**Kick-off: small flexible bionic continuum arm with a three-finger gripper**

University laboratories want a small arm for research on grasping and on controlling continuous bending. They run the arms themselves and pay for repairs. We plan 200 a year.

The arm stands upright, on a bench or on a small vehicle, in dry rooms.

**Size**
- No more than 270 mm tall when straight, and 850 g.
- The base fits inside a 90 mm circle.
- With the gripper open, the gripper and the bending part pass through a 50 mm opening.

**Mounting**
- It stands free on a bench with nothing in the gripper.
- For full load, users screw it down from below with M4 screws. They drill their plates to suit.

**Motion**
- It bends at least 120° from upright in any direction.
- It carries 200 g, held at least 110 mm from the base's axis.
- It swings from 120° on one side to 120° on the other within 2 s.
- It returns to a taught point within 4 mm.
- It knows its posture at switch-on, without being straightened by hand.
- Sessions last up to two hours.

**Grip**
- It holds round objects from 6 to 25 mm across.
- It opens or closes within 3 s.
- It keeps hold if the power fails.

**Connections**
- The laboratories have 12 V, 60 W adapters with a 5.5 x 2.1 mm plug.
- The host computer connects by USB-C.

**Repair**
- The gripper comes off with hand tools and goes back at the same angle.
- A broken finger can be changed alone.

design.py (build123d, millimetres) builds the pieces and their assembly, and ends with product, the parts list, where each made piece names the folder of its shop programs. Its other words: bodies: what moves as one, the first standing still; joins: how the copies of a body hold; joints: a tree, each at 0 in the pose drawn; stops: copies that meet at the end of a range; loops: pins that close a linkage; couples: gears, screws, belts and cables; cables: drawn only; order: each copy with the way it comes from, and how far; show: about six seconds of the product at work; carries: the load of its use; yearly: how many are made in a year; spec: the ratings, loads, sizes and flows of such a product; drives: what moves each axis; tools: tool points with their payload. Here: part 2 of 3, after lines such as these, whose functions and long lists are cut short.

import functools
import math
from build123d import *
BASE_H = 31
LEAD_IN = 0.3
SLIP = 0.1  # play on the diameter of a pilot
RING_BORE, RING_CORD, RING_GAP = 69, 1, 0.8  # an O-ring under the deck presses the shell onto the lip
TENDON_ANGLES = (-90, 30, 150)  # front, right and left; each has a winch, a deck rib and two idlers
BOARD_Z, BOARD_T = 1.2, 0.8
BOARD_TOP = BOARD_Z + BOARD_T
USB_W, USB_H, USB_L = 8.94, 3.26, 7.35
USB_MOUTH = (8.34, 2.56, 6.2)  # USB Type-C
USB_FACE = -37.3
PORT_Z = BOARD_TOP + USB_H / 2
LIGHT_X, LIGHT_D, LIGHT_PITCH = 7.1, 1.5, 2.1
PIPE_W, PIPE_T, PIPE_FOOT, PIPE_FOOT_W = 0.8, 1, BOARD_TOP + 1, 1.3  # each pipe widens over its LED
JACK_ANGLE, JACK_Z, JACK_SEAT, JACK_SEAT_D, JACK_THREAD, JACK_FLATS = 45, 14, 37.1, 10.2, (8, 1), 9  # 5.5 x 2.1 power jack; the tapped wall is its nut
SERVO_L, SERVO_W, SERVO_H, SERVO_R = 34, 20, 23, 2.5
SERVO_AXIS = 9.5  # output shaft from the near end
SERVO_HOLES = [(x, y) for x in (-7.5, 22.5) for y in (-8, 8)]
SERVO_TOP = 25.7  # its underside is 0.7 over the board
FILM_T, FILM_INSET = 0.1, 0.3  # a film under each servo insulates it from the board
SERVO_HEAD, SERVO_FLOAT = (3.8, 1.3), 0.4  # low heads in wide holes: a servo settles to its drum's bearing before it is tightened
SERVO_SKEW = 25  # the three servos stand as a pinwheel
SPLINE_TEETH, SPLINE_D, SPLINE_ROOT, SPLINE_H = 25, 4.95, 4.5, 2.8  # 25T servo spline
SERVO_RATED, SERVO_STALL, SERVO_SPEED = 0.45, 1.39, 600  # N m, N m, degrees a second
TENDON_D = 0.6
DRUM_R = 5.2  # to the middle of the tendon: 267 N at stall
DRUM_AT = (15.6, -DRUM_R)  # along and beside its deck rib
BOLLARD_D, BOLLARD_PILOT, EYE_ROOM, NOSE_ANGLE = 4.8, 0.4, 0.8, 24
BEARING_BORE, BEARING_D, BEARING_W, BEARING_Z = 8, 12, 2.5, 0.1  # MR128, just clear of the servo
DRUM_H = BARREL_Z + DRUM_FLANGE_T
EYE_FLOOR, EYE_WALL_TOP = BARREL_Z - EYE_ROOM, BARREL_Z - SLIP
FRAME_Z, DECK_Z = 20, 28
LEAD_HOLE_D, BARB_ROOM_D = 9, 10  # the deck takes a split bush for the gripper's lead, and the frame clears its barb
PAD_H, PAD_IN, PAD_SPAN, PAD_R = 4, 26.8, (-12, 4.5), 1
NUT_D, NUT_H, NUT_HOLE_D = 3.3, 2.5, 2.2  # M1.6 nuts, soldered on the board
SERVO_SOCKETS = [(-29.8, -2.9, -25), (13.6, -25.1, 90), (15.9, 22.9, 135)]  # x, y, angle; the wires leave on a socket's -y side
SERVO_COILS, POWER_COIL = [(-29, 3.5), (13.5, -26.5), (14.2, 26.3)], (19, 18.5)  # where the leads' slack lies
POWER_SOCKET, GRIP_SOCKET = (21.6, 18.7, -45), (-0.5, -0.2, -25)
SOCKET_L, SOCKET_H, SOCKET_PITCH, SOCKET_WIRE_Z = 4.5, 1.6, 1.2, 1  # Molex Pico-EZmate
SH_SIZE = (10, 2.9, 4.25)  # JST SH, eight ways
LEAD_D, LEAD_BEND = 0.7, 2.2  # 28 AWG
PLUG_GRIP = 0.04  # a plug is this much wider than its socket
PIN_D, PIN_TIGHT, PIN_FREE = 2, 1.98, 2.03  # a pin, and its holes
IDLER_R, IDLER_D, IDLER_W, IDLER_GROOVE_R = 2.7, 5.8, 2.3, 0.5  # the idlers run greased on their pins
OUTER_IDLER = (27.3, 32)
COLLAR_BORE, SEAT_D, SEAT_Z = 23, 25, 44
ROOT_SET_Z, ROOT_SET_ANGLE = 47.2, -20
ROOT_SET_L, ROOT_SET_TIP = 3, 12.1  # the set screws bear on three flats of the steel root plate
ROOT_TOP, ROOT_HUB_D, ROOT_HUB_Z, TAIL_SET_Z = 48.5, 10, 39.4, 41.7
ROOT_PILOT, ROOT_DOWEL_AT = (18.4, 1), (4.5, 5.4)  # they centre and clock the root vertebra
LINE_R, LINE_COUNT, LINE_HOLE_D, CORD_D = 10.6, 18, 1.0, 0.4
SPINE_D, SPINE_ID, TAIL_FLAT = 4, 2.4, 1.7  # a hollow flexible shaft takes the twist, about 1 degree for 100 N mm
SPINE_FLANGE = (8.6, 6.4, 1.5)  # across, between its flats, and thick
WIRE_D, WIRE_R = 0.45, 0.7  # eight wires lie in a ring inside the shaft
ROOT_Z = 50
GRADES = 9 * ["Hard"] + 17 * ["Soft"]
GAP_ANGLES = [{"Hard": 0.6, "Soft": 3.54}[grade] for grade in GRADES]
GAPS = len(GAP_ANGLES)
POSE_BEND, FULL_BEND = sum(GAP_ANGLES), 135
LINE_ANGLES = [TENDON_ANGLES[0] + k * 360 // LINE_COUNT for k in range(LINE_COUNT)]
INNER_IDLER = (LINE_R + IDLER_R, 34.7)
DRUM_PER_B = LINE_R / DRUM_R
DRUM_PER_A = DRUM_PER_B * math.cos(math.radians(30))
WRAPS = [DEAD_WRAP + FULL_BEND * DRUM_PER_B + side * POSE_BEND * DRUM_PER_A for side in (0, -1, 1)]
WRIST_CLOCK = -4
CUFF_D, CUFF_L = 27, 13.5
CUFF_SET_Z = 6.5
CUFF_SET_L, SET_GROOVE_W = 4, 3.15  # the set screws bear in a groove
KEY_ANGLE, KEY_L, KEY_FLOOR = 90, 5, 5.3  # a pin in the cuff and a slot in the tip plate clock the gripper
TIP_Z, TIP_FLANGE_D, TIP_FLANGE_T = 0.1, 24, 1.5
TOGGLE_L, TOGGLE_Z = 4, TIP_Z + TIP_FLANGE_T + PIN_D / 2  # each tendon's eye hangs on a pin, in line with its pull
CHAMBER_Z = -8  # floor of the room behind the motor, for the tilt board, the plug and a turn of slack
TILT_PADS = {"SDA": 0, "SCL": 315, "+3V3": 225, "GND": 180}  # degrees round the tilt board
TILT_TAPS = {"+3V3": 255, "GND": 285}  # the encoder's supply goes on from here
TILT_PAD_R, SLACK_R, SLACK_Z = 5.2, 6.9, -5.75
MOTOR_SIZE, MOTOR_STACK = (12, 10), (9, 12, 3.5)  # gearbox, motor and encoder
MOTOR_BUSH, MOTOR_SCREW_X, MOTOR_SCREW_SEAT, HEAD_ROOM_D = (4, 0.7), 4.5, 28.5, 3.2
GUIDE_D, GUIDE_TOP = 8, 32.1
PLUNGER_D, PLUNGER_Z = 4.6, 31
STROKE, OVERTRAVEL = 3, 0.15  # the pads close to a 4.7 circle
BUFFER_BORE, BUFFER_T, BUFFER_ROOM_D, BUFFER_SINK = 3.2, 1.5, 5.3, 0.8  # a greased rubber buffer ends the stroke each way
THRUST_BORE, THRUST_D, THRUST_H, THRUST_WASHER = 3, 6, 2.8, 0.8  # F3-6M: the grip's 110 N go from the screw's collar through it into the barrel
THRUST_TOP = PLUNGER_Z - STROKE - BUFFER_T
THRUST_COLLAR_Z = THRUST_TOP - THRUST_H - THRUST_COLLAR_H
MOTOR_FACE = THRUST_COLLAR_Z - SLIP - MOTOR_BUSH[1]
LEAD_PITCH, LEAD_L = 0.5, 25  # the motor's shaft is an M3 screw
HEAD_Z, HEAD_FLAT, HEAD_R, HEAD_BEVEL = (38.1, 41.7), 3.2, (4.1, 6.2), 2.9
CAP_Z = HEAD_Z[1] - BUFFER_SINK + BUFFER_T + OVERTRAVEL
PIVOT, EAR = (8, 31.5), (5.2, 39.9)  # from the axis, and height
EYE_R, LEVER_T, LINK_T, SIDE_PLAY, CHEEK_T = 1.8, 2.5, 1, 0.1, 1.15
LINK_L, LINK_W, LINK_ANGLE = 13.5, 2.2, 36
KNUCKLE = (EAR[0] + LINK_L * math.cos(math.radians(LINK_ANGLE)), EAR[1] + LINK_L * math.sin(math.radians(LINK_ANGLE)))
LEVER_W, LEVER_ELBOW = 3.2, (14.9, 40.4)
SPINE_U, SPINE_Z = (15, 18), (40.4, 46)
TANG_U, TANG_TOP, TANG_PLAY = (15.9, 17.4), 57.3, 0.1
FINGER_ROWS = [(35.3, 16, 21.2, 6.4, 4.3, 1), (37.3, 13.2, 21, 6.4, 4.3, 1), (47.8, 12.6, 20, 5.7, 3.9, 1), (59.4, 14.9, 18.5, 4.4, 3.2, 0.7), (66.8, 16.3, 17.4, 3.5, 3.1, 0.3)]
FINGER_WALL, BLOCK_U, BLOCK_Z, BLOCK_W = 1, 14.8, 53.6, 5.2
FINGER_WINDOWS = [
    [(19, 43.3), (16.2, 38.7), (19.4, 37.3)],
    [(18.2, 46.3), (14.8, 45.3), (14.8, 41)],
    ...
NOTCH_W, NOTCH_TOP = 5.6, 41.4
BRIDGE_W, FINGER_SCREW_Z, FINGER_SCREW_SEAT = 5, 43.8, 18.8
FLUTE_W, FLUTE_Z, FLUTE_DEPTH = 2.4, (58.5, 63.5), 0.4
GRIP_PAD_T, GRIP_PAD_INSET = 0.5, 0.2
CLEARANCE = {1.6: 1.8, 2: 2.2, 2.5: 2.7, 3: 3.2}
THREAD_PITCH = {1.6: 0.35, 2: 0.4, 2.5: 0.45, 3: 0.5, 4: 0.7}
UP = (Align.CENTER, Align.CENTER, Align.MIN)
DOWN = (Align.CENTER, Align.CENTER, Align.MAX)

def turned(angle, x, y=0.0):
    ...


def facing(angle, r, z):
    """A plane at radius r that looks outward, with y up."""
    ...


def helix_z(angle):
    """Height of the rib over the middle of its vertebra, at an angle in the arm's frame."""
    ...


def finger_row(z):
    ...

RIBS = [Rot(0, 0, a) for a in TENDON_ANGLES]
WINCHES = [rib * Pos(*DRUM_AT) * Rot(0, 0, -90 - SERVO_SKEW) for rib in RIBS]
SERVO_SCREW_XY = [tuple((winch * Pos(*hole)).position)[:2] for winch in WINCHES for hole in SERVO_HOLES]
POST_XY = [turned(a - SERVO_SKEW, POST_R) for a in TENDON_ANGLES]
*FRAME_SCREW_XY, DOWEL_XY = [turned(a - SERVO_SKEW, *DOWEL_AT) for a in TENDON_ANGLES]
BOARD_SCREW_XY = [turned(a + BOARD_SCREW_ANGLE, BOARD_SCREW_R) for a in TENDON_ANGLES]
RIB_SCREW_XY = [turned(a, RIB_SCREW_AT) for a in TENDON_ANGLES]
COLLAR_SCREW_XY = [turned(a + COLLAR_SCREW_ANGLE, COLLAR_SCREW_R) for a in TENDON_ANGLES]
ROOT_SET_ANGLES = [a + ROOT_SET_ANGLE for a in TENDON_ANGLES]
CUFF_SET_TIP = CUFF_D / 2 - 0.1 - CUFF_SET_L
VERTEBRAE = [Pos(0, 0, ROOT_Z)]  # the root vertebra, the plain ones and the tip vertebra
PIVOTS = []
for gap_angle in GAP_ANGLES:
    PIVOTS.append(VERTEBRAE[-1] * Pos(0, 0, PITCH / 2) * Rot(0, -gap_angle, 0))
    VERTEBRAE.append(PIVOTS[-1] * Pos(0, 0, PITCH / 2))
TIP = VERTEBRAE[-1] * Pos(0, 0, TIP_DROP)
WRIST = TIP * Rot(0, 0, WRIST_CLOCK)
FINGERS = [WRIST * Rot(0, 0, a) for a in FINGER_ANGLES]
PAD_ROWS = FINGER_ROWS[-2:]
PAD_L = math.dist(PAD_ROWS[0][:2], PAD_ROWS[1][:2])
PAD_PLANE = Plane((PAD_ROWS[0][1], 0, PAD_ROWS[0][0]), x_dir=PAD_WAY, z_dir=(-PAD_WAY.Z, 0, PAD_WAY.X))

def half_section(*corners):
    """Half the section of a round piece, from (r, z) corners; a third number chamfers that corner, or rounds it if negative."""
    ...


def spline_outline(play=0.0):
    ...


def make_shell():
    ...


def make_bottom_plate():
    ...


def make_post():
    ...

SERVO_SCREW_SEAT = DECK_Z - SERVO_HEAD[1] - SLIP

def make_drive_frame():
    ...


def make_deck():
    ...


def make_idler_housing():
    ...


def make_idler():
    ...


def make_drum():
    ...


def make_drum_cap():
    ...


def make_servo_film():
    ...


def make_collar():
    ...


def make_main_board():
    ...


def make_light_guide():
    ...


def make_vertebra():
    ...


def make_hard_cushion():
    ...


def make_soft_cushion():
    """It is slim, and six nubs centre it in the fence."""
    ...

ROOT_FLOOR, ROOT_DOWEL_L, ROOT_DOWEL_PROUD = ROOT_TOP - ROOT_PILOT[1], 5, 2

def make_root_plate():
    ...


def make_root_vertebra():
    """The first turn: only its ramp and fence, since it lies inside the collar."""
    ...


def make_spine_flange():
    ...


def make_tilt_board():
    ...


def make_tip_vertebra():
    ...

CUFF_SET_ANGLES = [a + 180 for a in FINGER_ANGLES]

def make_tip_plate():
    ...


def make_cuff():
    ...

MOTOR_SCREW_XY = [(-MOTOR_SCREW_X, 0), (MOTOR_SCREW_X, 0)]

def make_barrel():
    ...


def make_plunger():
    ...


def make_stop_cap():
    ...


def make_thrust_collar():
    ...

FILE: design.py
def lever_outline():
    """x from the gripper's axis, y along it."""
    with BuildSketch() as outline:
        SlotCenterPoint(tuple((p + q) / 2 for p, q in zip(PIVOT, LEVER_ELBOW)), LEVER_ELBOW, LEVER_W)
        Polygon((LEVER_ELBOW[0] + 1, SPINE_Z[0] - 0.9), (SPINE_U[1], SPINE_Z[0] + 1.8), (SPINE_U[1], SPINE_Z[1]), (TANG_U[1], KNUCKLE[1]), (TANG_U[1], TANG_TOP), (TANG_U[0], TANG_TOP),
                (TANG_U[0], BLOCK_Z - 0.3), (SPINE_U[0], KNUCKLE[1]), (SPINE_U[0], SPINE_Z[0] + 2.5), (LEVER_ELBOW[0] - 1, SPINE_Z[0] + 0.9), align=None)
        with Locations(PIVOT, KNUCKLE):
            Circle(EYE_R)
    return outline.sketch


def make_finger_lever():
    with BuildPart() as lever:
        extrude(lever_outline(), LEVER_T)
        with Locations(PIVOT, KNUCKLE):
            Hole(PIN_FREE / 2)
        with Locations(Pos(SPINE_U[1], FINGER_SCREW_Z, LEVER_T / 2) * Rot(0, 90, 0)):
            Hole(1.6 / 2, SPINE_U[1] - SPINE_U[0] + 0.5)
    return lever.part


def link_outline():
    with BuildSketch() as outline:
        Rectangle(LINK_L, LINK_W, align=(Align.MIN, Align.CENTER))
        with Locations((0, 0), (LINK_L, 0)):
            Circle(EYE_R)
        fillet([v for v in outline.vertices() if 0 < v.X < LINK_L and abs(v.Y) > 0.1], 1)
    return outline.sketch


def make_link():
    with BuildPart() as link:
        extrude(link_outline(), LINK_T)
        with Locations((0, 0), (LINK_L, 0)):
            Hole(PIN_TIGHT / 2)
    return link.part


def finger_section(z, wall=0.0):
    """The finger across its length; with a wall, the channel inside it, which is open toward the palm."""
    _, inner, back, half, back_half, bevel = finger_row(z)
    side = [(inner - 3 * wall, half - wall), (back - bevel - 0.7 * wall, half - wall), (back - wall, back_half - 0.3 * wall)]
    with BuildSketch(Plane.XY.offset(z)) as section:
        Polygon(*[(u, -w) for u, w in side], *side[::-1], align=None)
    return section.sketch


def make_finger():
    root, pad = FINGER_ROWS[0][0], PAD_ROWS[0][0]
    with BuildPart() as finger:
        loft([finger_section(row[0]) for row in FINGER_ROWS], ruled=True)
        loft([finger_section(z, FINGER_WALL) for z in (root, FINGER_ROWS[1][0], FINGER_ROWS[2][0], BLOCK_Z)], ruled=True, mode=Mode.SUBTRACT)
        with BuildSketch(Plane.YZ.offset(BLOCK_U)):
            Polygon(*[(s * (finger_row(z)[3] - FINGER_WALL), z) for s, z in ((-1, BLOCK_Z - 1), (1, BLOCK_Z - 1), (1, pad), (-1, pad))], align=None)
        extrude(amount=-5, mode=Mode.SUBTRACT)
        for side in (1, -1):
            with BuildSketch(Plane.XZ.offset(side * BLOCK_W / 2)):
                for window in FINGER_WINDOWS:
                    Polygon(*window, align=None)
            extrude(amount=5, dir=(0, -side, 0), mode=Mode.SUBTRACT)
        with Locations((SPINE_U[1], 0, NOTCH_TOP)):
            Box(finger_row(FINGER_SCREW_Z)[2] - SPINE_U[1] - 0.6, BRIDGE_W, SPINE_Z[1] - NOTCH_TOP, align=(Align.MIN, Align.CENTER, Align.MIN))
            Box(10, NOTCH_W, 10, align=(Align.CENTER, Align.CENTER, Align.MAX), mode=Mode.SUBTRACT)
        with BuildSketch(Plane.YZ.offset(FINGER_SCREW_SEAT)):
            with Locations((0, FINGER_SCREW_Z)):
                Circle(HEAD_ROOM_D / 2)
                Rectangle(HEAD_ROOM_D, 5, align=(Align.CENTER, Align.MAX))
        extrude(amount=5, mode=Mode.SUBTRACT)
        with Locations(facing(0, SPINE_U[1], FINGER_SCREW_Z)):
            Cylinder(CLEARANCE[1.6] / 2, 2, align=UP, mode=Mode.SUBTRACT)
        with Locations((sum(TANG_U) / 2, 0, BLOCK_Z)):
            Box(TANG_U[1] - TANG_U[0] + 2 * TANG_PLAY, LEVER_T + 2 * TANG_PLAY, TANG_TOP + 2 * TANG_PLAY - BLOCK_Z, align=UP, mode=Mode.SUBTRACT)
        with BuildSketch(Plane.XZ):
            Polygon(*[(finger_row(z)[2] + d, z) for d, z in ((-FLUTE_DEPTH, FLUTE_Z[0]), (1, FLUTE_Z[0]), (1, FLUTE_Z[1]), (-FLUTE_DEPTH, FLUTE_Z[1]))], align=None)
        extrude(amount=FLUTE_W / 2, both=True, mode=Mode.SUBTRACT)
    return finger.part


def grip_pad_outline():
    wide, narrow = (row[3] - GRIP_PAD_INSET for row in PAD_ROWS)
    with BuildSketch() as outline:
        Polygon((GRIP_PAD_INSET, -wide), (PAD_L - GRIP_PAD_INSET, -narrow), (PAD_L - GRIP_PAD_INSET, narrow), (GRIP_PAD_INSET, wide), align=None)
        fillet(outline.vertices(), 0.5)
    return outline.sketch


def make_grip_pad():
    with BuildPart() as pad:
        extrude(grip_pad_outline(), GRIP_PAD_T)
    return pad.part


# ---------------------------------------------------------------- bought parts
SERVO_THREAD, SERVO_SHAFT = 4, 4


def make_servo():
    with BuildPart() as servo:
        with BuildSketch():
            with Locations((SERVO_L / 2 - SERVO_AXIS, 0)):
                RectangleRounded(SERVO_L, SERVO_W, SERVO_R)
        extrude(amount=-SERVO_H)
        CounterBoreHole((SPLINE_D + 0.1) / 2, 5, 0.3, SERVO_SHAFT)
        with Locations(*SERVO_HOLES):
            Hole(2 / 2, SERVO_THREAD)
    return servo.part


def make_servo_output():
    with BuildPart() as output:
        Cylinder(SPLINE_D / 2, SERVO_SHAFT - 0.1, align=DOWN)
        with BuildSketch():
            Polygon(*spline_outline(), align=None)
        extrude(amount=SPLINE_H)
        with Locations((0, 0, SPLINE_H)):
            Cylinder(2 / 2, SERVO_THREAD, align=DOWN, mode=Mode.SUBTRACT)
    return output.part


def make_bearing_inner_ring():
    with BuildPart() as ring:
        revolve(half_section((BEARING_BORE / 2, 0), (4.6, 0), (4.6, BEARING_W), (BEARING_BORE / 2, BEARING_W)), Axis.Z)
    return ring.part


def make_bearing_outer_ring():
    with BuildPart() as ring:
        revolve(half_section((4.65, 0), (BEARING_D / 2, 0, 0.15), (BEARING_D / 2, BEARING_W, 0.15), (4.65, BEARING_W)), Axis.Z)
    return ring.part


def make_gripper_motor():
    gearbox, can, encoder = MOTOR_STACK
    with BuildPart() as motor:
        Cylinder(MOTOR_SIZE[0] / 2, gearbox + can, align=DOWN)
        Box(*MOTOR_SIZE, gearbox + can, align=DOWN, mode=Mode.INTERSECT)
        Box(*MOTOR_SIZE, gearbox, align=DOWN)
        with Locations((0, 0, -gearbox - can)):
            Box(*MOTOR_SIZE, encoder, align=DOWN)
        Cylinder(MOTOR_BUSH[0] / 2, MOTOR_BUSH[1], align=UP)
        Hole(3.05 / 2, 4)
        with Locations(*MOTOR_SCREW_XY):
            Hole(1.6 / 2, 3)
    return motor.part


def make_lead_screw():
    with BuildPart() as screw:
        revolve(half_section((0, -3.9), (3 / 2, -3.9), (3 / 2, LEAD_L, LEAD_IN), (0, LEAD_L)), Axis.Z)
    return screw.part


def ring_section(bore, across, height):
    return half_section((bore / 2, 0), (across / 2, 0), (across / 2, height), (bore / 2, height))


def make_thrust_race():
    """The shaft washer, with the balls and their cage."""
    with BuildPart() as race:
        revolve(ring_section(THRUST_BORE + 0.02, THRUST_D - 0.2, THRUST_H - THRUST_WASHER), Axis.Z)
    return race.part


def make_thrust_washer():
    with BuildPart() as washer:
        revolve(ring_section(THRUST_BORE + 0.2, THRUST_D, THRUST_WASHER), Axis.Z)
    return washer.part


def make_buffer():
    with BuildPart() as buffer:
        revolve(ring_section(BUFFER_BORE, PLUNGER_D, BUFFER_T), Axis.Z)
    return buffer.part


def make_spine_tail():
    """The flexible shaft's hollow end, with a flat all along it: the set screw finds it wherever the stack comes to rest."""
    with BuildPart() as tail:
        revolve(ring_section(SPINE_ID, SPINE_D, ROOT_FLOOR - ROOT_HUB_Z), Axis.Z)
        with Locations((0, -TAIL_FLAT, 0)):
            Box(SPINE_D, 1, ROOT_FLOOR - ROOT_HUB_Z, align=(Align.CENTER, Align.MAX, Align.MIN), mode=Mode.SUBTRACT)
    return tail.part


def make_usb_socket():
    with BuildPart() as socket:
        with BuildSketch(Plane.XZ):
            RectangleRounded(USB_W, USB_H, 1.5)
        extrude(amount=-USB_L)
        with BuildSketch(Plane.XZ):
            RectangleRounded(*USB_MOUTH[:2], 1.2)
            Rectangle(6.69, 0.7, mode=Mode.SUBTRACT)
        extrude(amount=-USB_MOUTH[2], mode=Mode.SUBTRACT)
    return socket.part


def plug_outline(ways, play=0.0):
    """A flat plug from above; the nib at one side keys it."""
    width = ways * SOCKET_PITCH + play
    with BuildSketch() as outline:
        Rectangle(width, SOCKET_L - 1 + play)
        with Locations((width / 2, 0)):
            Rectangle(0.6, 1 + play)
    return outline.sketch


def make_socket(ways):
    with BuildPart() as socket:
        Box(ways * SOCKET_PITCH + 1.5, SOCKET_L, SOCKET_H, align=UP)
        extrude(Plane.XY.offset(0.4) * plug_outline(ways), SOCKET_H, mode=Mode.SUBTRACT)
        with Locations((0, 0, 0.4)):
            Box(ways * SOCKET_PITCH - 0.4, SOCKET_L, SOCKET_H, align=(Align.CENTER, Align.MAX, Align.MIN), mode=Mode.SUBTRACT)
    return socket.part


def make_plug(ways):
    with BuildPart() as plug:
        extrude(Plane.XY.offset(0.4) * plug_outline(ways, PLUG_GRIP), SOCKET_H - 0.4)
    return plug.part


def make_gripper_socket():
    with BuildPart() as socket:
        Box(*SH_SIZE, align=UP)
        with Locations((0, 0.2, 1)):
            Box(SH_SIZE[0] - 1, SH_SIZE[1] - 1, SH_SIZE[2], align=UP, mode=Mode.SUBTRACT)
    return socket.part


def make_gripper_plug():
    with BuildPart() as plug:
        with Locations((0, 0.2, 1)):
            Box(SH_SIZE[0] - 1 + PLUG_GRIP, SH_SIZE[1] - 1 + PLUG_GRIP, 5, align=UP)
        with Locations((0, 0, SH_SIZE[2])):
            Box(SH_SIZE[0], SH_SIZE[1], 1.75, align=UP)
    return plug.part


def make_power_jack():
    with BuildPart() as jack:
        revolve(half_section((0, -13), (3.25, -13), (3.25, -8), (4, -8), (4, 0), (5, 0), (5, 2), (2.8, 2), (2.8, -7), (1, -7), (1, 1), (0, 1)), Axis.Z)
        Box(JACK_FLATS, 12, 30, mode=Mode.INTERSECT)
    return jack.part


def make_cable_bush():
    bore, stem, under = 6.5 / 2, (LEAD_HOLE_D - SLIP) / 2, DECK_Z - BASE_H - SLIP
    with BuildPart() as bush:
        revolve(half_section((bore, under - 2.8), (stem - 0.3, under - 2.8), (stem + 0.4, under), (stem, under), (stem, 0), (5, 0), (5, 1), (bore, 1, -0.6)), Axis.Z)
        Box(LEAD_HOLE_D, 2.6, 20, align=(Align.MIN, Align.CENTER, Align.CENTER), mode=Mode.SUBTRACT)
    return bush.part


def make_o_ring():
    with BuildPart() as ring:
        Torus((RING_BORE + RING_CORD) / 2, RING_CORD / 2)
    return ring.part


def make_board_nut():
    with BuildPart() as nut:
        revolve(half_section((1.6 / 2, -0.6), (1, -0.6), (1, 0), (NUT_D / 2, 0), (NUT_D / 2, NUT_H), (1.6 / 2, NUT_H)), Axis.Z)
    return nut.part


def make_pin(length):
    with BuildPart() as pin:
        revolve(half_section((0, 0), (PIN_D / 2, 0, 0.2), (PIN_D / 2, length, 0.2), (0, length)), Axis.Z)
    return pin.part


def make_screw(kind, d, length):
    """A countersunk, low-head, ISO 4762 cap or ISO 4026 set screw; the shank points down from z = 0."""
    tip = [(0, -length), (d / 2, -length, 0.12 * d)]
    head, top, key = {
        "countersunk": ([(d / 2, -0.62 * d), (1.12 * d, 0)], 0, 0.64 * d),
        "cap": ([(d / 2, 0), (1.5, 0), (1.5, d, 0.15)], d, 1.5),
        "low": ([(d / 2, 0), (SERVO_HEAD[0] / 2, 0), (SERVO_HEAD[0] / 2, SERVO_HEAD[1], 0.15)], SERVO_HEAD[1], 1.3),
        "set": ([(d / 2, 0)], 0, d / 2),
    }[kind]
    with BuildPart() as screw:
        revolve(half_section(*tip, *head, (0, top)), Axis.Z)
        with BuildSketch(Plane.XY.offset(top)):
            RegularPolygon(key / 2, 6, major_radius=False)
        extrude(amount=-0.48 * d, mode=Mode.SUBTRACT)
    return screw.part


# ---------------------------------------------------------------- assembly
FLIP, SIDE = Rot(180, 0, 0), Rot(90, 0, 0)  # SIDE stands a flat piece up: its y becomes z, its z becomes -y
IDLER_PIN_L, FINGER_PIN_L, SERVO_SCREW_L = 6, 5, 4
IDLERS = [rib * Pos(u, 0, z) * SIDE for rib in RIBS for u, z in (OUTER_IDLER, INNER_IDLER)]
ON_SERVO = [winch * Pos(0, 0, SERVO_TOP) for winch in WINCHES]
ON_SPLINE = [place * Rot(0, 0, 180 + SERVO_SKEW + wrap) for place, wrap in zip(ON_SERVO, WRAPS)]
UNDER_MOTOR = WRIST * Pos(0, 0, MOTOR_FACE - sum(MOTOR_STACK)) * FLIP
LINK_SIDES = (-LEVER_T / 2 - SIDE_PLAY - LINK_T, LEVER_T / 2 + SIDE_PLAY)
TILT = WRIST * Pos(0, 0, CHAMBER_Z)
JACK = facing(JACK_ANGLE, JACK_SEAT, JACK_Z).location


def on_board(x, y, angle):
    return Pos(x, y, BOARD_TOP) * Rot(0, 0, angle)


def pinned(finger, at):
    return finger * SIDE * Pos(*at, -FINGER_PIN_L / 2)


if __name__ == "__main__":
    post, housing, idler, drum, drum_cap, film = make_post(), make_idler_housing(), make_idler(), make_drum(), make_drum_cap(), make_servo_film()
    vertebra, hard_cushion, soft_cushion, buffer = make_vertebra(), make_hard_cushion(), make_soft_cushion(), make_buffer()
    lever, link, finger, grip_pad = make_finger_lever(), make_link(), make_finger(), make_grip_pad()
    servo, output, inner_ring, outer_ring = make_servo(), make_servo_output(), make_bearing_inner_ring(), make_bearing_outer_ring()
    servo_socket, servo_plug, board_nut = make_socket(3), make_plug(3), make_board_nut()
    idler_pin, finger_pin, toggle_pin = make_pin(IDLER_PIN_L), make_pin(FINGER_PIN_L), make_pin(TOGGLE_L)
    floor_screw, deck_screw, collar_screw, small_screw, board_screw = (make_screw("countersunk", d, length) for d, length in ((3, 10), (3, 16), (2.5, 8), (2, 6), (1.6, 4)))
    root_screw, cuff_screw = make_screw("set", 3, ROOT_SET_L), make_screw("set", 3, CUFF_SET_L)
    servo_screw, motor_screw, finger_screw = make_screw("low", 2, SERVO_SCREW_L), make_screw("cap", 1.6, 10), make_screw("cap", 1.6, 3)
    assembly = Compound(children=[
        Location() * make_bottom_plate(),  # Bottom plate-1
        Location() * make_shell(),  # Shell-1
        *[Pos(*p, PAD_H) * post for p in POST_XY],  # Post
        *[Pos(*p) * FLIP * floor_screw for p in POST_XY],  # Floor screw
        Pos(0, 0, BOARD_Z) * make_main_board(),  # Main board-1
        Pos(0, USB_FACE, PORT_Z) * make_usb_socket(),  # USB socket-1
        on_board(*POWER_SOCKET) * make_socket(4),  # Power socket-1
        on_board(*POWER_SOCKET) * make_plug(4),  # Power plug-1
        *[on_board(*p) * servo_socket for p in SERVO_SOCKETS],  # Servo socket
        *[on_board(*p) * servo_plug for p in SERVO_SOCKETS],  # Servo plug
        on_board(*GRIP_SOCKET) * make_gripper_socket(),  # Gripper socket-1
        on_board(*GRIP_SOCKET) * make_gripper_plug(),  # Gripper plug-1
        *[Pos(*p, BOARD_TOP) * board_nut for p in BOARD_SCREW_XY],  # Board nut
        *[Pos(*p) * FLIP * board_screw for p in BOARD_SCREW_XY],  # Board screw
        Plane.YZ.offset(LIGHT_X - PIPE_T / 2).location * make_light_guide(),  # Light guide-1
        JACK * make_power_jack(),  # Power jack-1
        Location() * make_drive_frame(),  # Drive frame-1
        *[p * servo for p in ON_SERVO],  # Tendon servo
        *[p * output for p in ON_SPLINE],  # Servo output
        *[p * Pos(0, 0, -SERVO_H - FILM_T) * film for p in ON_SERVO],  # Servo film
        *[Pos(*p, SERVO_SCREW_SEAT) * servo_screw for p in SERVO_SCREW_XY],  # Servo screw
        *[p * Pos(0, 0, BEARING_Z) * outer_ring for p in ON_SERVO],  # Bearing outer ring
        *[p * Pos(0, 0, BEARING_Z) * inner_ring for p in ON_SERVO],  # Bearing inner ring
        *[p * drum for p in ON_SPLINE],  # Drum
        *[p * drum_cap for p in ON_SPLINE],  # Drum cap
        *[p * Pos(0, 0, DRUM_H) * small_screw for p in ON_SPLINE],  # Drum screw
        Pos(*DOWEL_XY, DECK_Z + 2 - IDLER_PIN_L) * idler_pin,  # Dowel-1
        Pos(0, 0, DECK_Z - RING_GAP / 2) * make_o_ring(),  # O-ring-1
        Location() * make_deck(),  # Deck-1
        *[Pos(*p, BASE_H) * deck_screw for p in POST_XY],  # Deck screw
        *[Pos(*p, BASE_H) * collar_screw for p in FRAME_SCREW_XY],  # Frame screw
        Pos(0, 0, BASE_H) * make_cable_bush(),  # Cable bush-1
        *[rib * housing for rib in RIBS],  # Idler housing
        *[p * idler for p in IDLERS],  # Idler
        *[p * Pos(0, 0, -IDLER_PIN_L / 2) * idler_pin for p in IDLERS],  # Idler pin
        *[Pos(*p, DECK_Z) * FLIP * small_screw for p in RIB_SCREW_XY],  # Housing screw
        Location() * make_collar(),  # Collar-1
        *[Pos(*p, DECK_Z) * FLIP * collar_screw for p in COLLAR_SCREW_XY],  # Collar screw
        Location() * make_root_plate(),  # Root plate-1
        Pos(*ROOT_DOWEL_AT, ROOT_FLOOR + ROOT_DOWEL_PROUD - ROOT_DOWEL_L) * make_pin(ROOT_DOWEL_L),  # Root dowel-1
        VERTEBRAE[0] * make_root_vertebra(),  # Root vertebra-1
        Pos(0, 0, ROOT_HUB_Z) * make_spine_tail(),  # Spine tail-1
        facing(-90, TAIL_FLAT + ROOT_SET_L, TAIL_SET_Z).location * root_screw,  # Spine screw-1
        *[facing(a, ROOT_SET_TIP + ROOT_SET_L, ROOT_SET_Z).location * root_screw for a in ROOT_SET_ANGLES],  # Root set screw
        *[p * vertebra for p in VERTEBRAE[1:-1]],  # Vertebra
        *[p * hard_cushion for p, grade in zip(PIVOTS, GRADES) if grade == "Hard"],  # Hard cushion
        *[p * soft_cushion for p, grade in zip(PIVOTS, GRADES) if grade == "Soft"],  # Soft cushion
        VERTEBRAE[-1] * make_tip_vertebra(),  # Tip vertebra-1
        TIP * Pos(0, 0, CHAMBER_Z - SPINE_FLANGE[2]) * make_spine_flange(),  # Spine flange-1
        TILT * make_tilt_board(),  # Tilt board-1
        TIP * make_tip_plate(),  # Tip plate-1
        *[TIP * facing(a, TIP_FLANGE_D / 2 - TOGGLE_L, TOGGLE_Z).location * toggle_pin for a in TENDON_ANGLES],  # Toggle pin
        WRIST * make_cuff(),  # Cuff-1
        WRIST * facing(KEY_ANGLE, CUFF_D / 2 - SLIP - KEY_L, CUFF_SET_Z).location * make_pin(KEY_L),  # Cuff key-1
        *[WRIST * facing(a, CUFF_SET_TIP + CUFF_SET_L, CUFF_SET_Z).location * cuff_screw for a in CUFF_SET_ANGLES],  # Cuff set screw
        WRIST * make_barrel(),  # Barrel-1
        WRIST * Pos(0, 0, MOTOR_FACE) * make_gripper_motor(),  # Gripper motor-1
        WRIST * Pos(0, 0, MOTOR_FACE) * make_lead_screw(),  # Lead screw-1
        WRIST * Pos(0, 0, THRUST_COLLAR_Z) * make_thrust_collar(),  # Thrust collar-1
        WRIST * Pos(0, 0, THRUST_TOP - THRUST_H) * make_thrust_race(),  # Thrust race-1
        WRIST * Pos(0, 0, THRUST_TOP - THRUST_WASHER) * make_thrust_washer(),  # Thrust washer-1
        UNDER_MOTOR * make_socket(6),  # Wrist socket-1
        UNDER_MOTOR * make_plug(6),  # Wrist plug-1
        *[WRIST * Pos(*p, MOTOR_SCREW_SEAT) * motor_screw for p in MOTOR_SCREW_XY],  # Motor screw
        WRIST * make_plunger(),  # Plunger-1
        *[WRIST * Pos(0, 0, z) * buffer for z in (PLUNGER_Z - BUFFER_T, HEAD_Z[1] - BUFFER_SINK)],  # Buffer
        WRIST * Pos(0, 0, CAP_Z) * make_stop_cap(),  # Stop cap-1
        *[p * SIDE * Pos(0, 0, -LEVER_T / 2) * lever for p in FINGERS],  # Finger lever
        *[pinned(p, PIVOT) * finger_pin for p in FINGERS],  # Pivot pin
        *[p * SIDE * Pos(*EAR, side) * Rot(0, 0, LINK_ANGLE) * link for p in FINGERS for side in LINK_SIDES],  # Link
        *[pinned(p, at) * finger_pin for p in FINGERS for at in (EAR, KNUCKLE)],  # Link pin
        *[p * finger for p in FINGERS],  # Finger
        *[p * facing(0, FINGER_SCREW_SEAT, FINGER_SCREW_Z).location * finger_screw for p in FINGERS],  # Finger screw
        *[p * PAD_PLANE.location * grip_pad for p in FINGERS],  # Grip pad
    ])


# ---------------------------------------------------------------- the product
def point(place, *xyz):
    return [round(v, 4) for v in (place * Pos(*xyz)).position]


def way(place, *xyz):
    return [round(v, 6) for v in (place * Pos(*xyz)).position - place.position]


def copies(name, count, first=1):
    return [f"{name}-{k}" for k in range(first, first + count)]


def made(name, material, finish, **more):
    return {name: {"folder": name.lower().replace(" ", "_"), "material": material, "finish": finish, **more}}


def tapped(d, start, end, male=False, pitch=None):
    return {"male": male, "d": d, "pitch": pitch or THREAD_PITCH[d], "from": list(start), "to": list(end)}


def put(names, direction, travel):
    return {"put": [names] if isinstance(names, str) else names, "from": direction, "travel": travel}


Z, UNDER = [0, 0, 1], [0, 0, -1]
TOOL, BEHIND = way(WRIST, 0, 0, 1), way(WRIST, 0, 0, -1)
BLACK, PAINTED = "#2b2b2d plastic", "#2b2b2d paint"
RINGS = ["base", *[f"vertebra {k}" for k in range(1, GAPS)], "wrist"]
RING_COPIES = ["Root vertebra-1", *copies("Vertebra", GAPS - 1), "Tip vertebra-1"]
CUSHION_COPIES = [f"{grade} cushion-{GRADES[:k + 1].count(grade)}" for k, grade in enumerate(GRADES)]
DRUMS = ["front drum", "right drum", "left drum"]

SERVO_NAME = "serial bus servo HLS3915, 12 V, 1.5 A stall, 1.39 N m, 320:1, 12-bit encoder, 34 x 20 x 23"
MOTOR_NAME = "DC gear motor N10, 12 V, 0.3 A stall, 150:1, with Hall encoder and M3 threaded shaft"
BEARING_NAME = "ball bearing MR128, open, 8 x 12 x 2.5"
THRUST_NAME = "thrust ball bearing F3-6M, 3 x 6 x 2.8"

# The driven joints are in degrees of their drum or screw. Each bend runs to 135 degrees either side of straight; the controller keeps both together within 135.
BEND_A = [(-FULL_BEND - POSE_BEND) * DRUM_PER_A, (FULL_BEND - POSE_BEND) * DRUM_PER_A]
BEND_B = [-FULL_BEND * DRUM_PER_B, FULL_BEND * DRUM_PER_B]
GRIP = [-OVERTRAVEL * 360 / LEAD_PITCH, STROKE * 360 / LEAD_PITCH]


def bent(a, b, closed=0):
    return {"bend A": (a - POSE_BEND) * DRUM_PER_A, "bend B": b * DRUM_PER_B, "grip": closed * GRIP[1]}


def column_joints():
    most = FULL_BEND * max(GAP_ANGLES) / POSE_BEND
    for k, (pivot, angle, flexes) in enumerate(zip(PIVOTS, GAP_ANGLES, CUSHION_COPIES), 1):
        common = {"type": "hinge", "at": point(pivot, 0, 0, 0), "flexes": flexes}
        yield {"name": f"gap {k} A", "on": RINGS[k - 1], "moves": f"cushion {k}", "axis": [0, -1, 0], "range": [-most - angle, most - angle], **common}
        yield {"name": f"gap {k} B", "on": f"cushion {k}", "moves": RINGS[k], "axis": way(pivot, 1, 0, 0), "range": [-most, most], **common}


def up_the_column(angle, r, cushions=False):
    at = (*turned(angle, r), helix_z(angle) if r == LINE_R else 0)
    for k in range(1, GAPS + 1):
        if cushions:
            yield [f"cushion {k}", point(VERTEBRAE[k - 1], *at[:2], at[2] + 1.2)]
        yield [RINGS[k], point(VERTEBRAE[k], *at), way(VERTEBRAE[k], 0, 0, 1)]


def line(angle, start, cushions=False):
    """A tendon or cord from the root plate, through every turn of the rib, to the tip plate."""
    root = [["base", point(VERTEBRAE[0], *turned(angle, LINE_R), z), Z] for z in (SEAT_Z - ROOT_Z, ROOT_TOP - ROOT_Z)]
    return [*start, *root, *up_the_column(angle, LINE_R, cushions), ["wrist", point(TIP, *turned(angle, LINE_R), TIP_Z + TIP_FLANGE_T), TOOL]]


def tendon(k):
    rib, level = RIBS[k], OUTER_IDLER[1] - IDLER_R
    wraps = [[DRUMS[k], point(ON_SPLINE[k], *turned(-a, DRUM_R), EYE_FLOOR + EYE_ROOM / 2 - TENDON_D * a / 360), way(ON_SPLINE[k], *turned(-a - 90, 1), 0)] for a in range(NOSE_ANGLE, int(WRAPS[k]) - 20, 45)]
    arcs = [(OUTER_IDLER, a, 1) for a in (-90, -30, 30, 100)] + [(INNER_IDLER, a, -1) for a in (-80, -130, -180)]
    over = [["base", point(rib, u + turned(a, IDLER_R)[0], 0, z + turned(a, IDLER_R)[1]), way(rib, s * turned(a + 90, 1)[0], 0, s * turned(a + 90, 1)[1])] for (u, z), a, s in arcs]
    return line(TENDON_ANGLES[k], [*wraps, ["base", point(rib, DRUM_AT[0], 0, level), way(rib, 1, 0, 0)], *over], True)


def coil(centre, r, heights, start, sweep):
    """Slack, laid in a loose upright coil from the angle start on."""
    count = round(abs(sweep) / 60)
    shares = [k / count for k in range(count + 1)]
    return [["base", point(Pos(*centre), *turned(start + sweep * t, r), heights[0] + (heights[1] - heights[0]) * t)] for t in shares]


def out_of(plug, x):
    """A wire from the side of a flat plug on the board, until it stands upright."""
    mouth = -SOCKET_L / 2 - SLIP
    return [*[["base", point(plug, x, y, SOCKET_WIRE_Z), way(plug, 0, -1, 0)] for y in (mouth + 0.6, mouth)], ["base", point(plug, x, mouth - LEAD_BEND, SOCKET_WIRE_Z + LEAD_BEND), Z]]


def servo_lead(k):
    rise, winch, r = out_of(on_board(*SERVO_SOCKETS[k]), 0), WINCHES[k], 3.2
    x, y = (p - q for p, q in zip(rise[-1][1], SERVO_COILS[k]))
    into = Vector(way(winch, -1, 0, 0))
    start, end = math.degrees(math.atan2(y, x) + math.acos(r / math.hypot(x, y))), math.degrees(math.atan2(into.Y, into.X)) - 90
    turns = coil(SERVO_COILS[k], r, (8.5, 16.5), start, 720 + (end - start) % 360)
    beside = (winch.inverse() * Pos(*turns[-1][1])).position.Y
    return [*rise, *turns, ["base", point(winch, SERVO_L - SERVO_AXIS, beside, 17), list(into)]]


def power_lead(side):
    lugs = [["base", point(JACK, 0.8 * side, -2.4, -15.6), Z], ["base", point(JACK, 0.8 * side, 0, -13), way(JACK, 0, 0, 1)]]
    return [*out_of(on_board(*POWER_SOCKET), side * SOCKET_PITCH), *coil(POWER_COIL, 3.1, (7.8 + 0.4 * side, 9 + 0.4 * side), 170, -605), *lugs]


def up_the_spine(pin, angle):
    """One of the wrist's wires, from the main board through its slack and the hollow shaft, until it lies over the tilt board."""
    plug, foot, ring = on_board(*GRIP_SOCKET), 6, turned(angle + WRIST_CLOCK, WIRE_R)
    slack = [["base", point(Pos(*ring), *turned(60 * k, min(4.2, 1.1 * k, 1.1 * (16 - k))), BOARD_TOP + foot + 4 + 0.65 * k)] for k in range(1, 16)]
    tip = [["wrist", point(WRIST, *turned(angle, WIRE_R), CHAMBER_Z + 0.6), TOOL], ["wrist", point(WRIST, *turned(angle, 2.4), SLACK_Z), way(WRIST, *turned(angle, 1), 0)]]
    return [["base", point(plug, pin - 4.5, 0.2, foot), Z], *slack, *[["base", [*ring, z], Z] for z in (SERVO_TOP + 1, ROOT_HUB_Z, ROOT_Z)], *up_the_column(angle + WRIST_CLOCK, WIRE_R), *tip]


def on_pad(angle):
    return ["wrist", point(WRIST, *turned(angle, TILT_PAD_R), CHAMBER_Z + BOARD_T + WIRE_D / 2), way(WRIST, *turned(angle, 1), 0)]


def wrist_slack(pin, start):
    """Between half a turn and one and a half round the chamber, which lets the gripper come 25 off the arm, and on into the side of its plug."""
    x, level, bend = (3.5 - pin) * SOCKET_PITCH, MOTOR_FACE - sum(MOTOR_STACK) - SOCKET_WIRE_Z, 1.6
    r = SLACK_R + x / 6
    y = math.sqrt((r - bend) ** 2 - (x + bend) ** 2)
    end = math.degrees(math.atan2(y, x + bend))
    sweep = 150 + (end - start - 150) % 360
    turn = [["wrist", point(WRIST, *turned(start + sweep * k / 8, r), SLACK_Z + (level - SLACK_Z) * k / 8), way(WRIST, *turned(start + sweep * k / 8 + 90, 1), 0)] for k in range(9)]
    return [*turn, *[["wrist", point(WRIST, x, v, level), way(WRIST, 0, -1, 0)] for v in (y, SOCKET_L / 2 - 0.5)]]


def wrist_wires():
    """Four end on the tilt board; the motor's and the encoder's go on to the plug, with two short ones for the encoder's supply."""
    for pin, angle in zip((1, 2, 5, 6), TILT_PADS.values()):
        yield [*up_the_spine(pin, angle), on_pad(angle)]
    for pin, plug_pin, angle in ((3, 3, 45), (4, 4, 90), (7, 1, 135), (8, 6, 270)):
        yield [*up_the_spine(pin, angle), *wrist_slack(plug_pin, angle + 55)]
    for plug_pin, angle in zip((2, 5), TILT_TAPS.values()):
        yield [on_pad(angle)[:2], *wrist_slack(plug_pin, angle + 40)]


def spine():
    return [*[["base", [0, 0, z], Z] for z in (ROOT_FLOOR, ROOT_Z)], *up_the_column(0, 0), ["wrist", point(TIP, 0, 0, CHAMBER_Z), TOOL]]


def group(name, steps, direction, travel):
    return [{"group": name, "steps": steps}, put(f"@{name}", direction, travel)]


def finger_steps(k):
    across = way(FINGERS[k], 0, 1, 0)
    return [put(f"Finger lever-{k + 1}", way(FINGERS[k], 1, 0, 0.3), 15), put(f"Pivot pin-{k + 1}", across, 14),
            put(f"Link-{2 * k + 1}", across, 14), put(f"Link-{2 * k + 2}", way(FINGERS[k], 0, -1, 0), 14), put(copies("Link pin", 2, 2 * k + 1), across, 14)]


DECK_GROUP = [put("Deck-1", Z, 10), put("Cable bush-1", Z, 6)]
for k_rib, rib_place in enumerate(RIBS):
    DECK_GROUP += group(f"rib {k_rib + 1}", [put(f"Idler housing-{k_rib + 1}", Z, 10), put(copies("Idler", 2, 2 * k_rib + 1), UNDER, 12), put(copies("Idler pin", 2, 2 * k_rib + 1), way(rib_place, 0, 1, 0), 10)], Z, 10)

# The flange is silver-soldered on the bare shaft; once that is cold and washed, its PTFE liner is drawn in and flared at both ends.
# The shaft goes through the tip vertebra; each vertebra, with its cushion seated in the fence, is then slid up it, and the forks line up the holes.
# The stack is pressed onto its balls with 120 N while the spine screw is tightened, so that they take the tendons' pull and the shaft doesn't. It is drawn before it settles by about 2.6
COLUMN_GROUP = [put("Tip vertebra-1", TOOL, 10), put(["Spine flange-1", "Spine tail-1"], TOOL, 14), put("Tilt board-1", TOOL, 12), put("Tip plate-1", TOOL, 8)]
for k_gap in range(GAPS - 1, 0, -1):
    along = way(VERTEBRAE[k_gap], 0, 0, 1)
    COLUMN_GROUP += group(f"turn {k_gap}", [put(RING_COPIES[k_gap], along, 8), put(CUSHION_COPIES[k_gap], along, 8)], [-v for v in along], 8)
COLUMN_GROUP += [*group("root", [put("Root plate-1", Z, 10), put("Root dowel-1", Z, 8), put("Root vertebra-1", Z, 8), put(CUSHION_COPIES[0], Z, 8)], UNDER, 18), put("Spine screw-1", [0, -1, 0], 12)]

product = {
    "name": "Tendon-driven continuum arm with three-finger gripper",
    "yearly": 200,
    "pieces": {
        **made("Bottom plate", "mild steel S235", PAINTED),
        **made("Shell", "mild steel S235", PAINTED),
        **made("Post", "free-cutting steel 11SMnPb30", "blackened steel"),
        **made("Main board", "FR4", "green"),
        **made("Light guide", "acrylic", "white plastic"),
        **made("Drive frame", "mild steel S235", "blackened steel"),
        **made("Servo film", "PET", "clear"),
        **made("Drum", "aluminium 7075-T6", "aluminium"),
        **made("Drum cap", "aluminium 7075-T6", "aluminium"),
        **made("Deck", "mild steel S235", PAINTED),
        **made("Idler housing", "free-cutting steel 11SMnPb30", PAINTED),
        **made("Idler", "phosphor bronze", "bronze"),
        **made("Collar", "free-cutting steel 11SMnPb30", PAINTED),
        **made("Root plate", "free-cutting steel 11SMnPb30", "blackened steel"),
        **made("Root vertebra", "resin", BLACK),
        **made("Vertebra", "acetal (POM)", BLACK),
        **made("Hard cushion", "silicone", "#2b2b2d rubber"),
        **made("Soft cushion", "silicone", "#2b2b2d rubber"),
        **made("Tip vertebra", "resin", BLACK),
        **made("Spine flange", "stainless steel 304", "steel"),
        **made("Tilt board", "FR4", "green"),
        **made("Tip plate", "free-cutting steel 11SMnPb30", "blackened steel"),
        **made("Cuff", "free-cutting steel 11SMnPb30", PAINTED),
        **made("Barrel", "aluminium 7075-T6", PAINTED),
        **made("Thrust collar", "free-cutting steel 11SMnPb30", "blackened steel"),
        **made("Plunger", "brass C360", "blackened brass"),
        **made("Stop cap", "aluminium 6061-T6", PAINTED),
        **made("Finger lever", "aluminium 7075-T6", PAINTED),
        **made("Link", "steel DC01", "blackened steel"),
        **made("Finger", "resin", BLACK),
        **made("Grip pad", "rubber NBR", "#2b2b2d rubber"),
        "Tendon servo": {"bought": SERVO_NAME, "finish": "black plastic", "grams": 35, "threads": [tapped(2, (*p, 0), (*p, -SERVO_THREAD)) for p in SERVO_HOLES]},
        "Servo output": {"bought": SERVO_NAME, "finish": "steel", "grams": 0.8, "threads": [tapped(2, (0, 0, SPLINE_H), (0, 0, SPLINE_H - SERVO_THREAD))]},
        "Bearing outer ring": {"bought": BEARING_NAME, "material": "bearing steel 100Cr6", "finish": "steel", "grams": 0.45},
        "Bearing inner ring": {"bought": BEARING_NAME, "material": "bearing steel 100Cr6", "finish": "steel", "grams": 0.3},
        "Gripper motor": {"bought": MOTOR_NAME, "finish": "steel", "grams": 10, "threads": [tapped(1.6, (*p, 0), (*p, -3)) for p in MOTOR_SCREW_XY]},
        "Lead screw": {"bought": MOTOR_NAME, "finish": "blackened steel", "grams": 1, "threads": [tapped(3, (0, 0, LEAD_L), (0, 0, 1), True)]},
        "Thrust race": {"bought": THRUST_NAME, "material": "bearing steel 100Cr6", "finish": "steel", "grams": 0.2},
        "Thrust washer": {"bought": THRUST_NAME, "material": "bearing steel 100Cr6", "finish": "steel", "grams": 0.1},
        "Buffer": {"bought": "rubber washer 3.2 x 4.6 x 1.5, NBR 90 Shore A", "material": "rubber NBR", "finish": "black rubber"},
        "Spine tail": {"bought": "hollow flexible shaft 4 x 2.4, stainless, with a solid end, its PTFE liner supplied apart", "material": "stainless steel 304", "finish": "steel"},
        "USB socket": {"bought": "USB Type-C receptacle, 16 pins, black shell", "finish": "blackened steel", "grams": 0.6},
        "Power jack": {"bought": "panel power jack 5.5 x 2.1, 12 V 5 A, M8 x 1, 9 across flats", "finish": "blackened steel", "grams": 3.5, "threads": [tapped(JACK_THREAD[0], (0, 0, 0), (0, 0, -8), True, JACK_THREAD[1])]},
        "Power socket": {"bought": "board socket Molex Pico-EZmate 78171, 4 ways, 3 A a way", "finish": "black plastic"},
        "Power plug": {"bought": "keyed plug Molex Pico-EZmate 78172, 4 ways, 3 A a way", "finish": "black plastic"},
        "Servo socket": {"bought": "board socket Molex Pico-EZmate 78171, 3 ways, 3 A", "finish": "black plastic"},
        "Servo plug": {"bought": "keyed plug Molex Pico-EZmate 78172, 3 ways, 3 A", "finish": "black plastic"},
        "Gripper socket": {"bought": "board socket JST BM08B-SRSS-TB, 8 ways, 1 A", "finish": "white plastic"},
        "Gripper plug": {"bought": "keyed plug JST SHR-08V-S-B, 8 ways, 1 A", "finish": "white plastic"},
        "Wrist socket": {"bought": "board socket Molex Pico-EZmate 78171, 6 ways", "finish": "black plastic"},
        "Wrist plug": {"bought": "keyed plug Molex Pico-EZmate 78172, 6 ways", "finish": "black plastic"},
        "Cable bush": {"bought": "split nylon snap bush for a 9 mm hole", "material": "PA6", "finish": "black plastic"},
        "O-ring": {"bought": "ORING 69x1"},
        "Board nut": {"bought": "surface-mount nut M1.6, 3.3 x 2.5", "finish": "steel", "threads": [tapped(1.6, (0, 0, NUT_H), (0, 0, -0.6))]},
        "Board screw": {"bought": "countersunk screw M1.6x4", "finish": "blackened steel", "threads": [tapped(1.6, (0, 0, -1), (0, 0, -4), True)]},
        "Servo screw": {"bought": "low-head socket screw M2x4, head 3.8 x 1.3", "finish": "blackened steel", "threads": [tapped(2, (0, 0, 0), (0, 0, -SERVO_SCREW_L), True)]},
        "Dowel": {"bought": "ISO2338 2x6"},
        "Root dowel": {"bought": "ISO2338 2x5"},
        "Toggle pin": {"bought": "ISO2338 2x4"},
        "Idler pin": {"bought": "hardened dowel pin 2 x 6, ISO 8734", "material": "bearing steel 100Cr6", "finish": "blackened steel"},
        # All screws, and the jack, go in with a thread locker.
        **{name: {"bought": size, "finish": "blackened steel"} for name, size in (
            ("Floor screw", "ISO10642 M3x10"), ("Deck screw", "ISO10642 M3x16"), ("Collar screw", "ISO10642 M2.5x8"), ("Frame screw", "ISO10642 M2.5x8"), ("Housing screw", "ISO10642 M2x6"), ("Drum screw", "ISO10642 M2x6"),
            ("Root set screw", "ISO4026 M3x3"), ("Spine screw", "ISO4026 M3x3"), ("Cuff set screw", "ISO4026 M3x4"), ("Motor screw", "ISO4762 M1.6x10"), ("Finger screw", "ISO4762 M1.6x3"),
            ("Cuff key", "ISO2338 2x5"), ("Pivot pin", "ISO2338 2x5"), ("Link pin", "ISO2338 2x5"))},
    },
    "bodies": {
        "base": ["Bottom plate-1", "Root vertebra-1"],
        **{name: [f"{piece}-{k}" for piece in ("Drum", "Drum cap", "Servo output", "Drum screw", "Bearing inner ring")] for k, name in enumerate(DRUMS, 1)},
        **{f"idler {k}": [f"Idler-{k}"] for k in range(1, 7)},
        **{f"cushion {k}": [name] for k, name in enumerate(CUSHION_COPIES, 1)},
        **{f"vertebra {k}": [f"Vertebra-{k}"] for k in range(1, GAPS)},
        "wrist": ["Tip vertebra-1", "Spine flange-1", "Tilt board-1", "Tip plate-1", "Cuff-1", "Cuff key-1", "Barrel-1", "Gripper motor-1", "Thrust washer-1", "Wrist socket-1", "Wrist plug-1",
                  *copies("Toggle pin", 3), *copies("Cuff set screw", 3), *copies("Motor screw", 2), *copies("Pivot pin", 3)],
        "lead screw": ["Lead screw-1", "Thrust collar-1", "Thrust race-1", "Stop cap-1"],
        "plunger": ["Plunger-1", *copies("Buffer", 2)],
        **{f"finger {k}": [f"{piece}-{k}" for piece in ("Finger lever", "Finger", "Finger screw", "Grip pad")] for k in (1, 2, 3)},
        **{f"link {k}": [*copies("Link", 2, 2 * k - 1), *copies("Link pin", 2, 2 * k - 1)] for k in (1, 2, 3)},
    },
    "joins": [
        *[[name, "Main board-1", "solder"] for name in ("USB socket-1", "Power socket-1", "Gripper socket-1", *copies("Servo socket", 3), *copies("Board nut", 3))],
        ["Wrist socket-1", "Gripper motor-1", "solder"],  # on the encoder's board
        *[[f"{kind} plug-{k}", f"{kind} socket-{k}", "press"] for kind, k in (("Power", 1), ("Gripper", 1), ("Wrist", 1), ("Servo", 1), ("Servo", 2), ("Servo", 3))],
        ["Light guide-1", "Shell-1", "glue"],
        *[[f"Servo film-{k}", f"Tendon servo-{k}", "glue"] for k in (1, 2, 3)],
        ["Dowel-1", "Drive frame-1", "press"],
        ["Cable bush-1", "Deck-1", "snap"],
        *[[f"Bearing inner ring-{k}", f"Drum-{k}", "press"] for k in (1, 2, 3)],  # the outer ring slides in the frame
        *[[f"Idler pin-{k}", f"Idler housing-{(k + 1) // 2}", "press"] for k in range(1, 7)],
        ["Root dowel-1", "Root plate-1", "press"],
        ["Root vertebra-1", "Root plate-1", "glue"],
        *[[name, "Tip vertebra-1", "glue"] for name in ("Spine flange-1", "Tilt board-1", "Tip plate-1")],
        *[[name, "Tip plate-1", "press"] for name in copies("Toggle pin", 3)],
        ["Cuff key-1", "Cuff-1", "press"],
        ["Barrel-1", "Cuff-1", "press"],
        *[[name, "Lead screw-1", "glue"] for name in ("Thrust collar-1", "Stop cap-1")],  # in their threads
        *[[name, "Plunger-1", "glue"] for name in copies("Buffer", 2)],
        *[[f"Pivot pin-{k}", "Barrel-1", "press"] for k in (1, 2, 3)],
        *[[f"Link pin-{k + i}", f"Link-{k + j}", "press"] for k in (1, 3, 5) for i in (0, 1) for j in (0, 1)],
        *[[f"Grip pad-{k}", f"Finger-{k}", "glue"] for k in (1, 2, 3)],
    ],
    "joints": [
        *[{"name": name, "type": "hinge", "on": "base", "moves": body, "at": point(place, 0, 0, 1), "axis": Z, "range": span}
          for name, body, place, span in zip(("bend B", "right winch", "bend A"), DRUMS, ON_SERVO, (BEND_B, [-BEND_A[1], -BEND_A[0]], BEND_A))],
        *[{"name": f"idler {k}", "type": "hinge", "on": "base", "moves": f"idler {k}", "at": point(place, 0, 0, 0), "axis": way(place, 0, 0, 1)} for k, place in enumerate(IDLERS, 1)],
        *column_joints(),
        {"name": "grip", "type": "hinge", "on": "wrist", "moves": "lead screw", "at": point(WRIST, 0, 0, MOTOR_FACE), "axis": TOOL, "range": GRIP},
        {"name": "plunger", "type": "slide", "on": "wrist", "moves": "plunger", "at": point(WRIST, 0, 0, GUIDE_TOP), "axis": TOOL, "range": [-STROKE, OVERTRAVEL]},
        *[{"name": f"finger {k}", "type": "hinge", "on": "wrist", "moves": f"finger {k}", "at": point(p * SIDE, *PIVOT, 0), "axis": way(p, 0, -1, 0), "range": [-1, 22]} for k, p in enumerate(FINGERS, 1)],
        *[{"name": f"link {k}", "type": "hinge", "on": "plunger", "moves": f"link {k}", "at": point(p * SIDE, *EAR, 0), "axis": way(p, 0, -1, 0), "range": [-2, 36]} for k, p in enumerate(FINGERS, 1)],
    ],
    "loops": [{"between": [f"link {k}", f"finger {k}"], "at": point(p * SIDE, *KNUCKLE, 0), "axis": way(p, 0, -1, 0)} for k, p in enumerate(FINGERS, 1)],
    "stops": [{"joint": "plunger", "at": -STROKE, "between": ["Buffer-1", "Thrust washer-1"]}, {"joint": "plunger", "at": OVERTRAVEL, "between": ["Buffer-2", "Stop cap-1"]}],
    "couples": [
        *[{"follows": f"gap {k} {axis}", "drive": f"bend {axis}", "ratio": angle / POSE_BEND / drum_turn, "cable": True} for k, angle in enumerate(GAP_ANGLES, 1) for axis, drum_turn in (("A", DRUM_PER_A), ("B", DRUM_PER_B))],
        {"follows": "right winch", "drive": f"gap {GAPS} A", "ratio": -DRUM_PER_A * POSE_BEND / GAP_ANGLES[-1], "cable": True},
        {"follows": "plunger", "drive": "grip", "ratio": -LEAD_PITCH / 360, "between": ["Plunger-1", "Lead screw-1"]},
    ],
    "drives": [
        {"joint": "bend A", "by": ["Tendon servo-3", "Servo output-3"], "rated": SERVO_RATED, "peak": SERVO_STALL, "speed": SERVO_SPEED, "with": "bend B"},
        {"joint": "right winch", "by": ["Tendon servo-2", "Servo output-2"], "rated": SERVO_RATED, "peak": SERVO_STALL, "speed": SERVO_SPEED, "with": "bend B"},
        {"joint": "bend B", "by": ["Tendon servo-1", "Servo output-1"], "rated": SERVO_RATED, "peak": SERVO_STALL, "speed": SERVO_SPEED},
        # It grips, and runs onto its buffers, at 0.12 A: 0.035 N m and 5 to 17 N a finger. It backs off at 0.21 A.
        {"joint": "grip", "by": ["Gripper motor-1", "Lead screw-1"], "rated": 0.025, "peak": 0.06, "speed": 1200},
    ],
    "tools": [{"on": "Barrel-1", "at": point(WRIST, 0, 0, (PAD_ROWS[0][0] + PAD_ROWS[1][0]) / 2), "payload_kg": 0.2}],
    # Supply: 12 V, 5 A from a mains adapter at the power jack, by two twin leads of 28 AWG to J1, two wires a pole; then a 5 A fuse against a stronger source,
    # the FET Q3 against the wrong polarity, and a clamp diode.
    #   Servo rail, 12 V, 4.7 A with all stalled: behind the FET Q1, which the controller drops on a stall, a lost link or its watchdog.
    #   Logic rail, 3.3 V, 27 mA: a 0.5 A fuse and the regulator U2, for the controller U1, the four status LEDs, the tilt board and the gripper's encoder.
    # Tendon servos, 1.5 A each, with their own drivers and encoders: three-wire flat leads (12 V, ground, bus) to J2, J3 and J4, each behind a 1.75 A fuse that the adapter can blow.
    # Gripper motor, 0.21 A at most, from the H-bridge U3, its Hall encoder, and the tilt board: eight wires from J5, up the hollow shaft, to pads and a plug in the wrist.
    # Zero: a servo knows its drum within one turn, which is 177 degrees of bend. At power-up the tilt board's accelerometer gives the wrist's lean, and so the turn.
    # Host: USB at J6, its data lines clamped by the TVS array U4. There is no brake, fan or stop button; the switch in the adapter's lead cuts all drives.
    "cables": [
        # Braided HMPE tendons, 650 N, set to 20 N. They come cut to length with a spliced eye at each end, which isn't drawn
        *[{"d": TENDON_D, "finish": "#a9a9ab cord", "through": tendon(k)} for k in range(3)],
        # One elastic cord is laced up and down, and knotted under the root plate and over the tip plate; it is drawn as fifteen
        *[{"d": CORD_D, "finish": "#a9a9ab cord", "through": line(a, [])} for a in LINE_ANGLES if a not in TENDON_ANGLES],
        {"d": SPINE_D, "finish": "steel", "through": spine()},  # the hollow flexible shaft, from its tail to its flange; its liner shields the wires
        *[{"d": LEAD_D, "finish": "black rubber", "through": servo_lead(k)} for k in range(3)],
        *[{"d": LEAD_D, "finish": f"{colour} rubber", "through": power_lead(side)} for colour, side in (("red", 1), ("black", -1))],
        *[{"d": WIRE_D, "finish": "grey rubber", "through": wire} for wire in wrist_wires()],
    ],
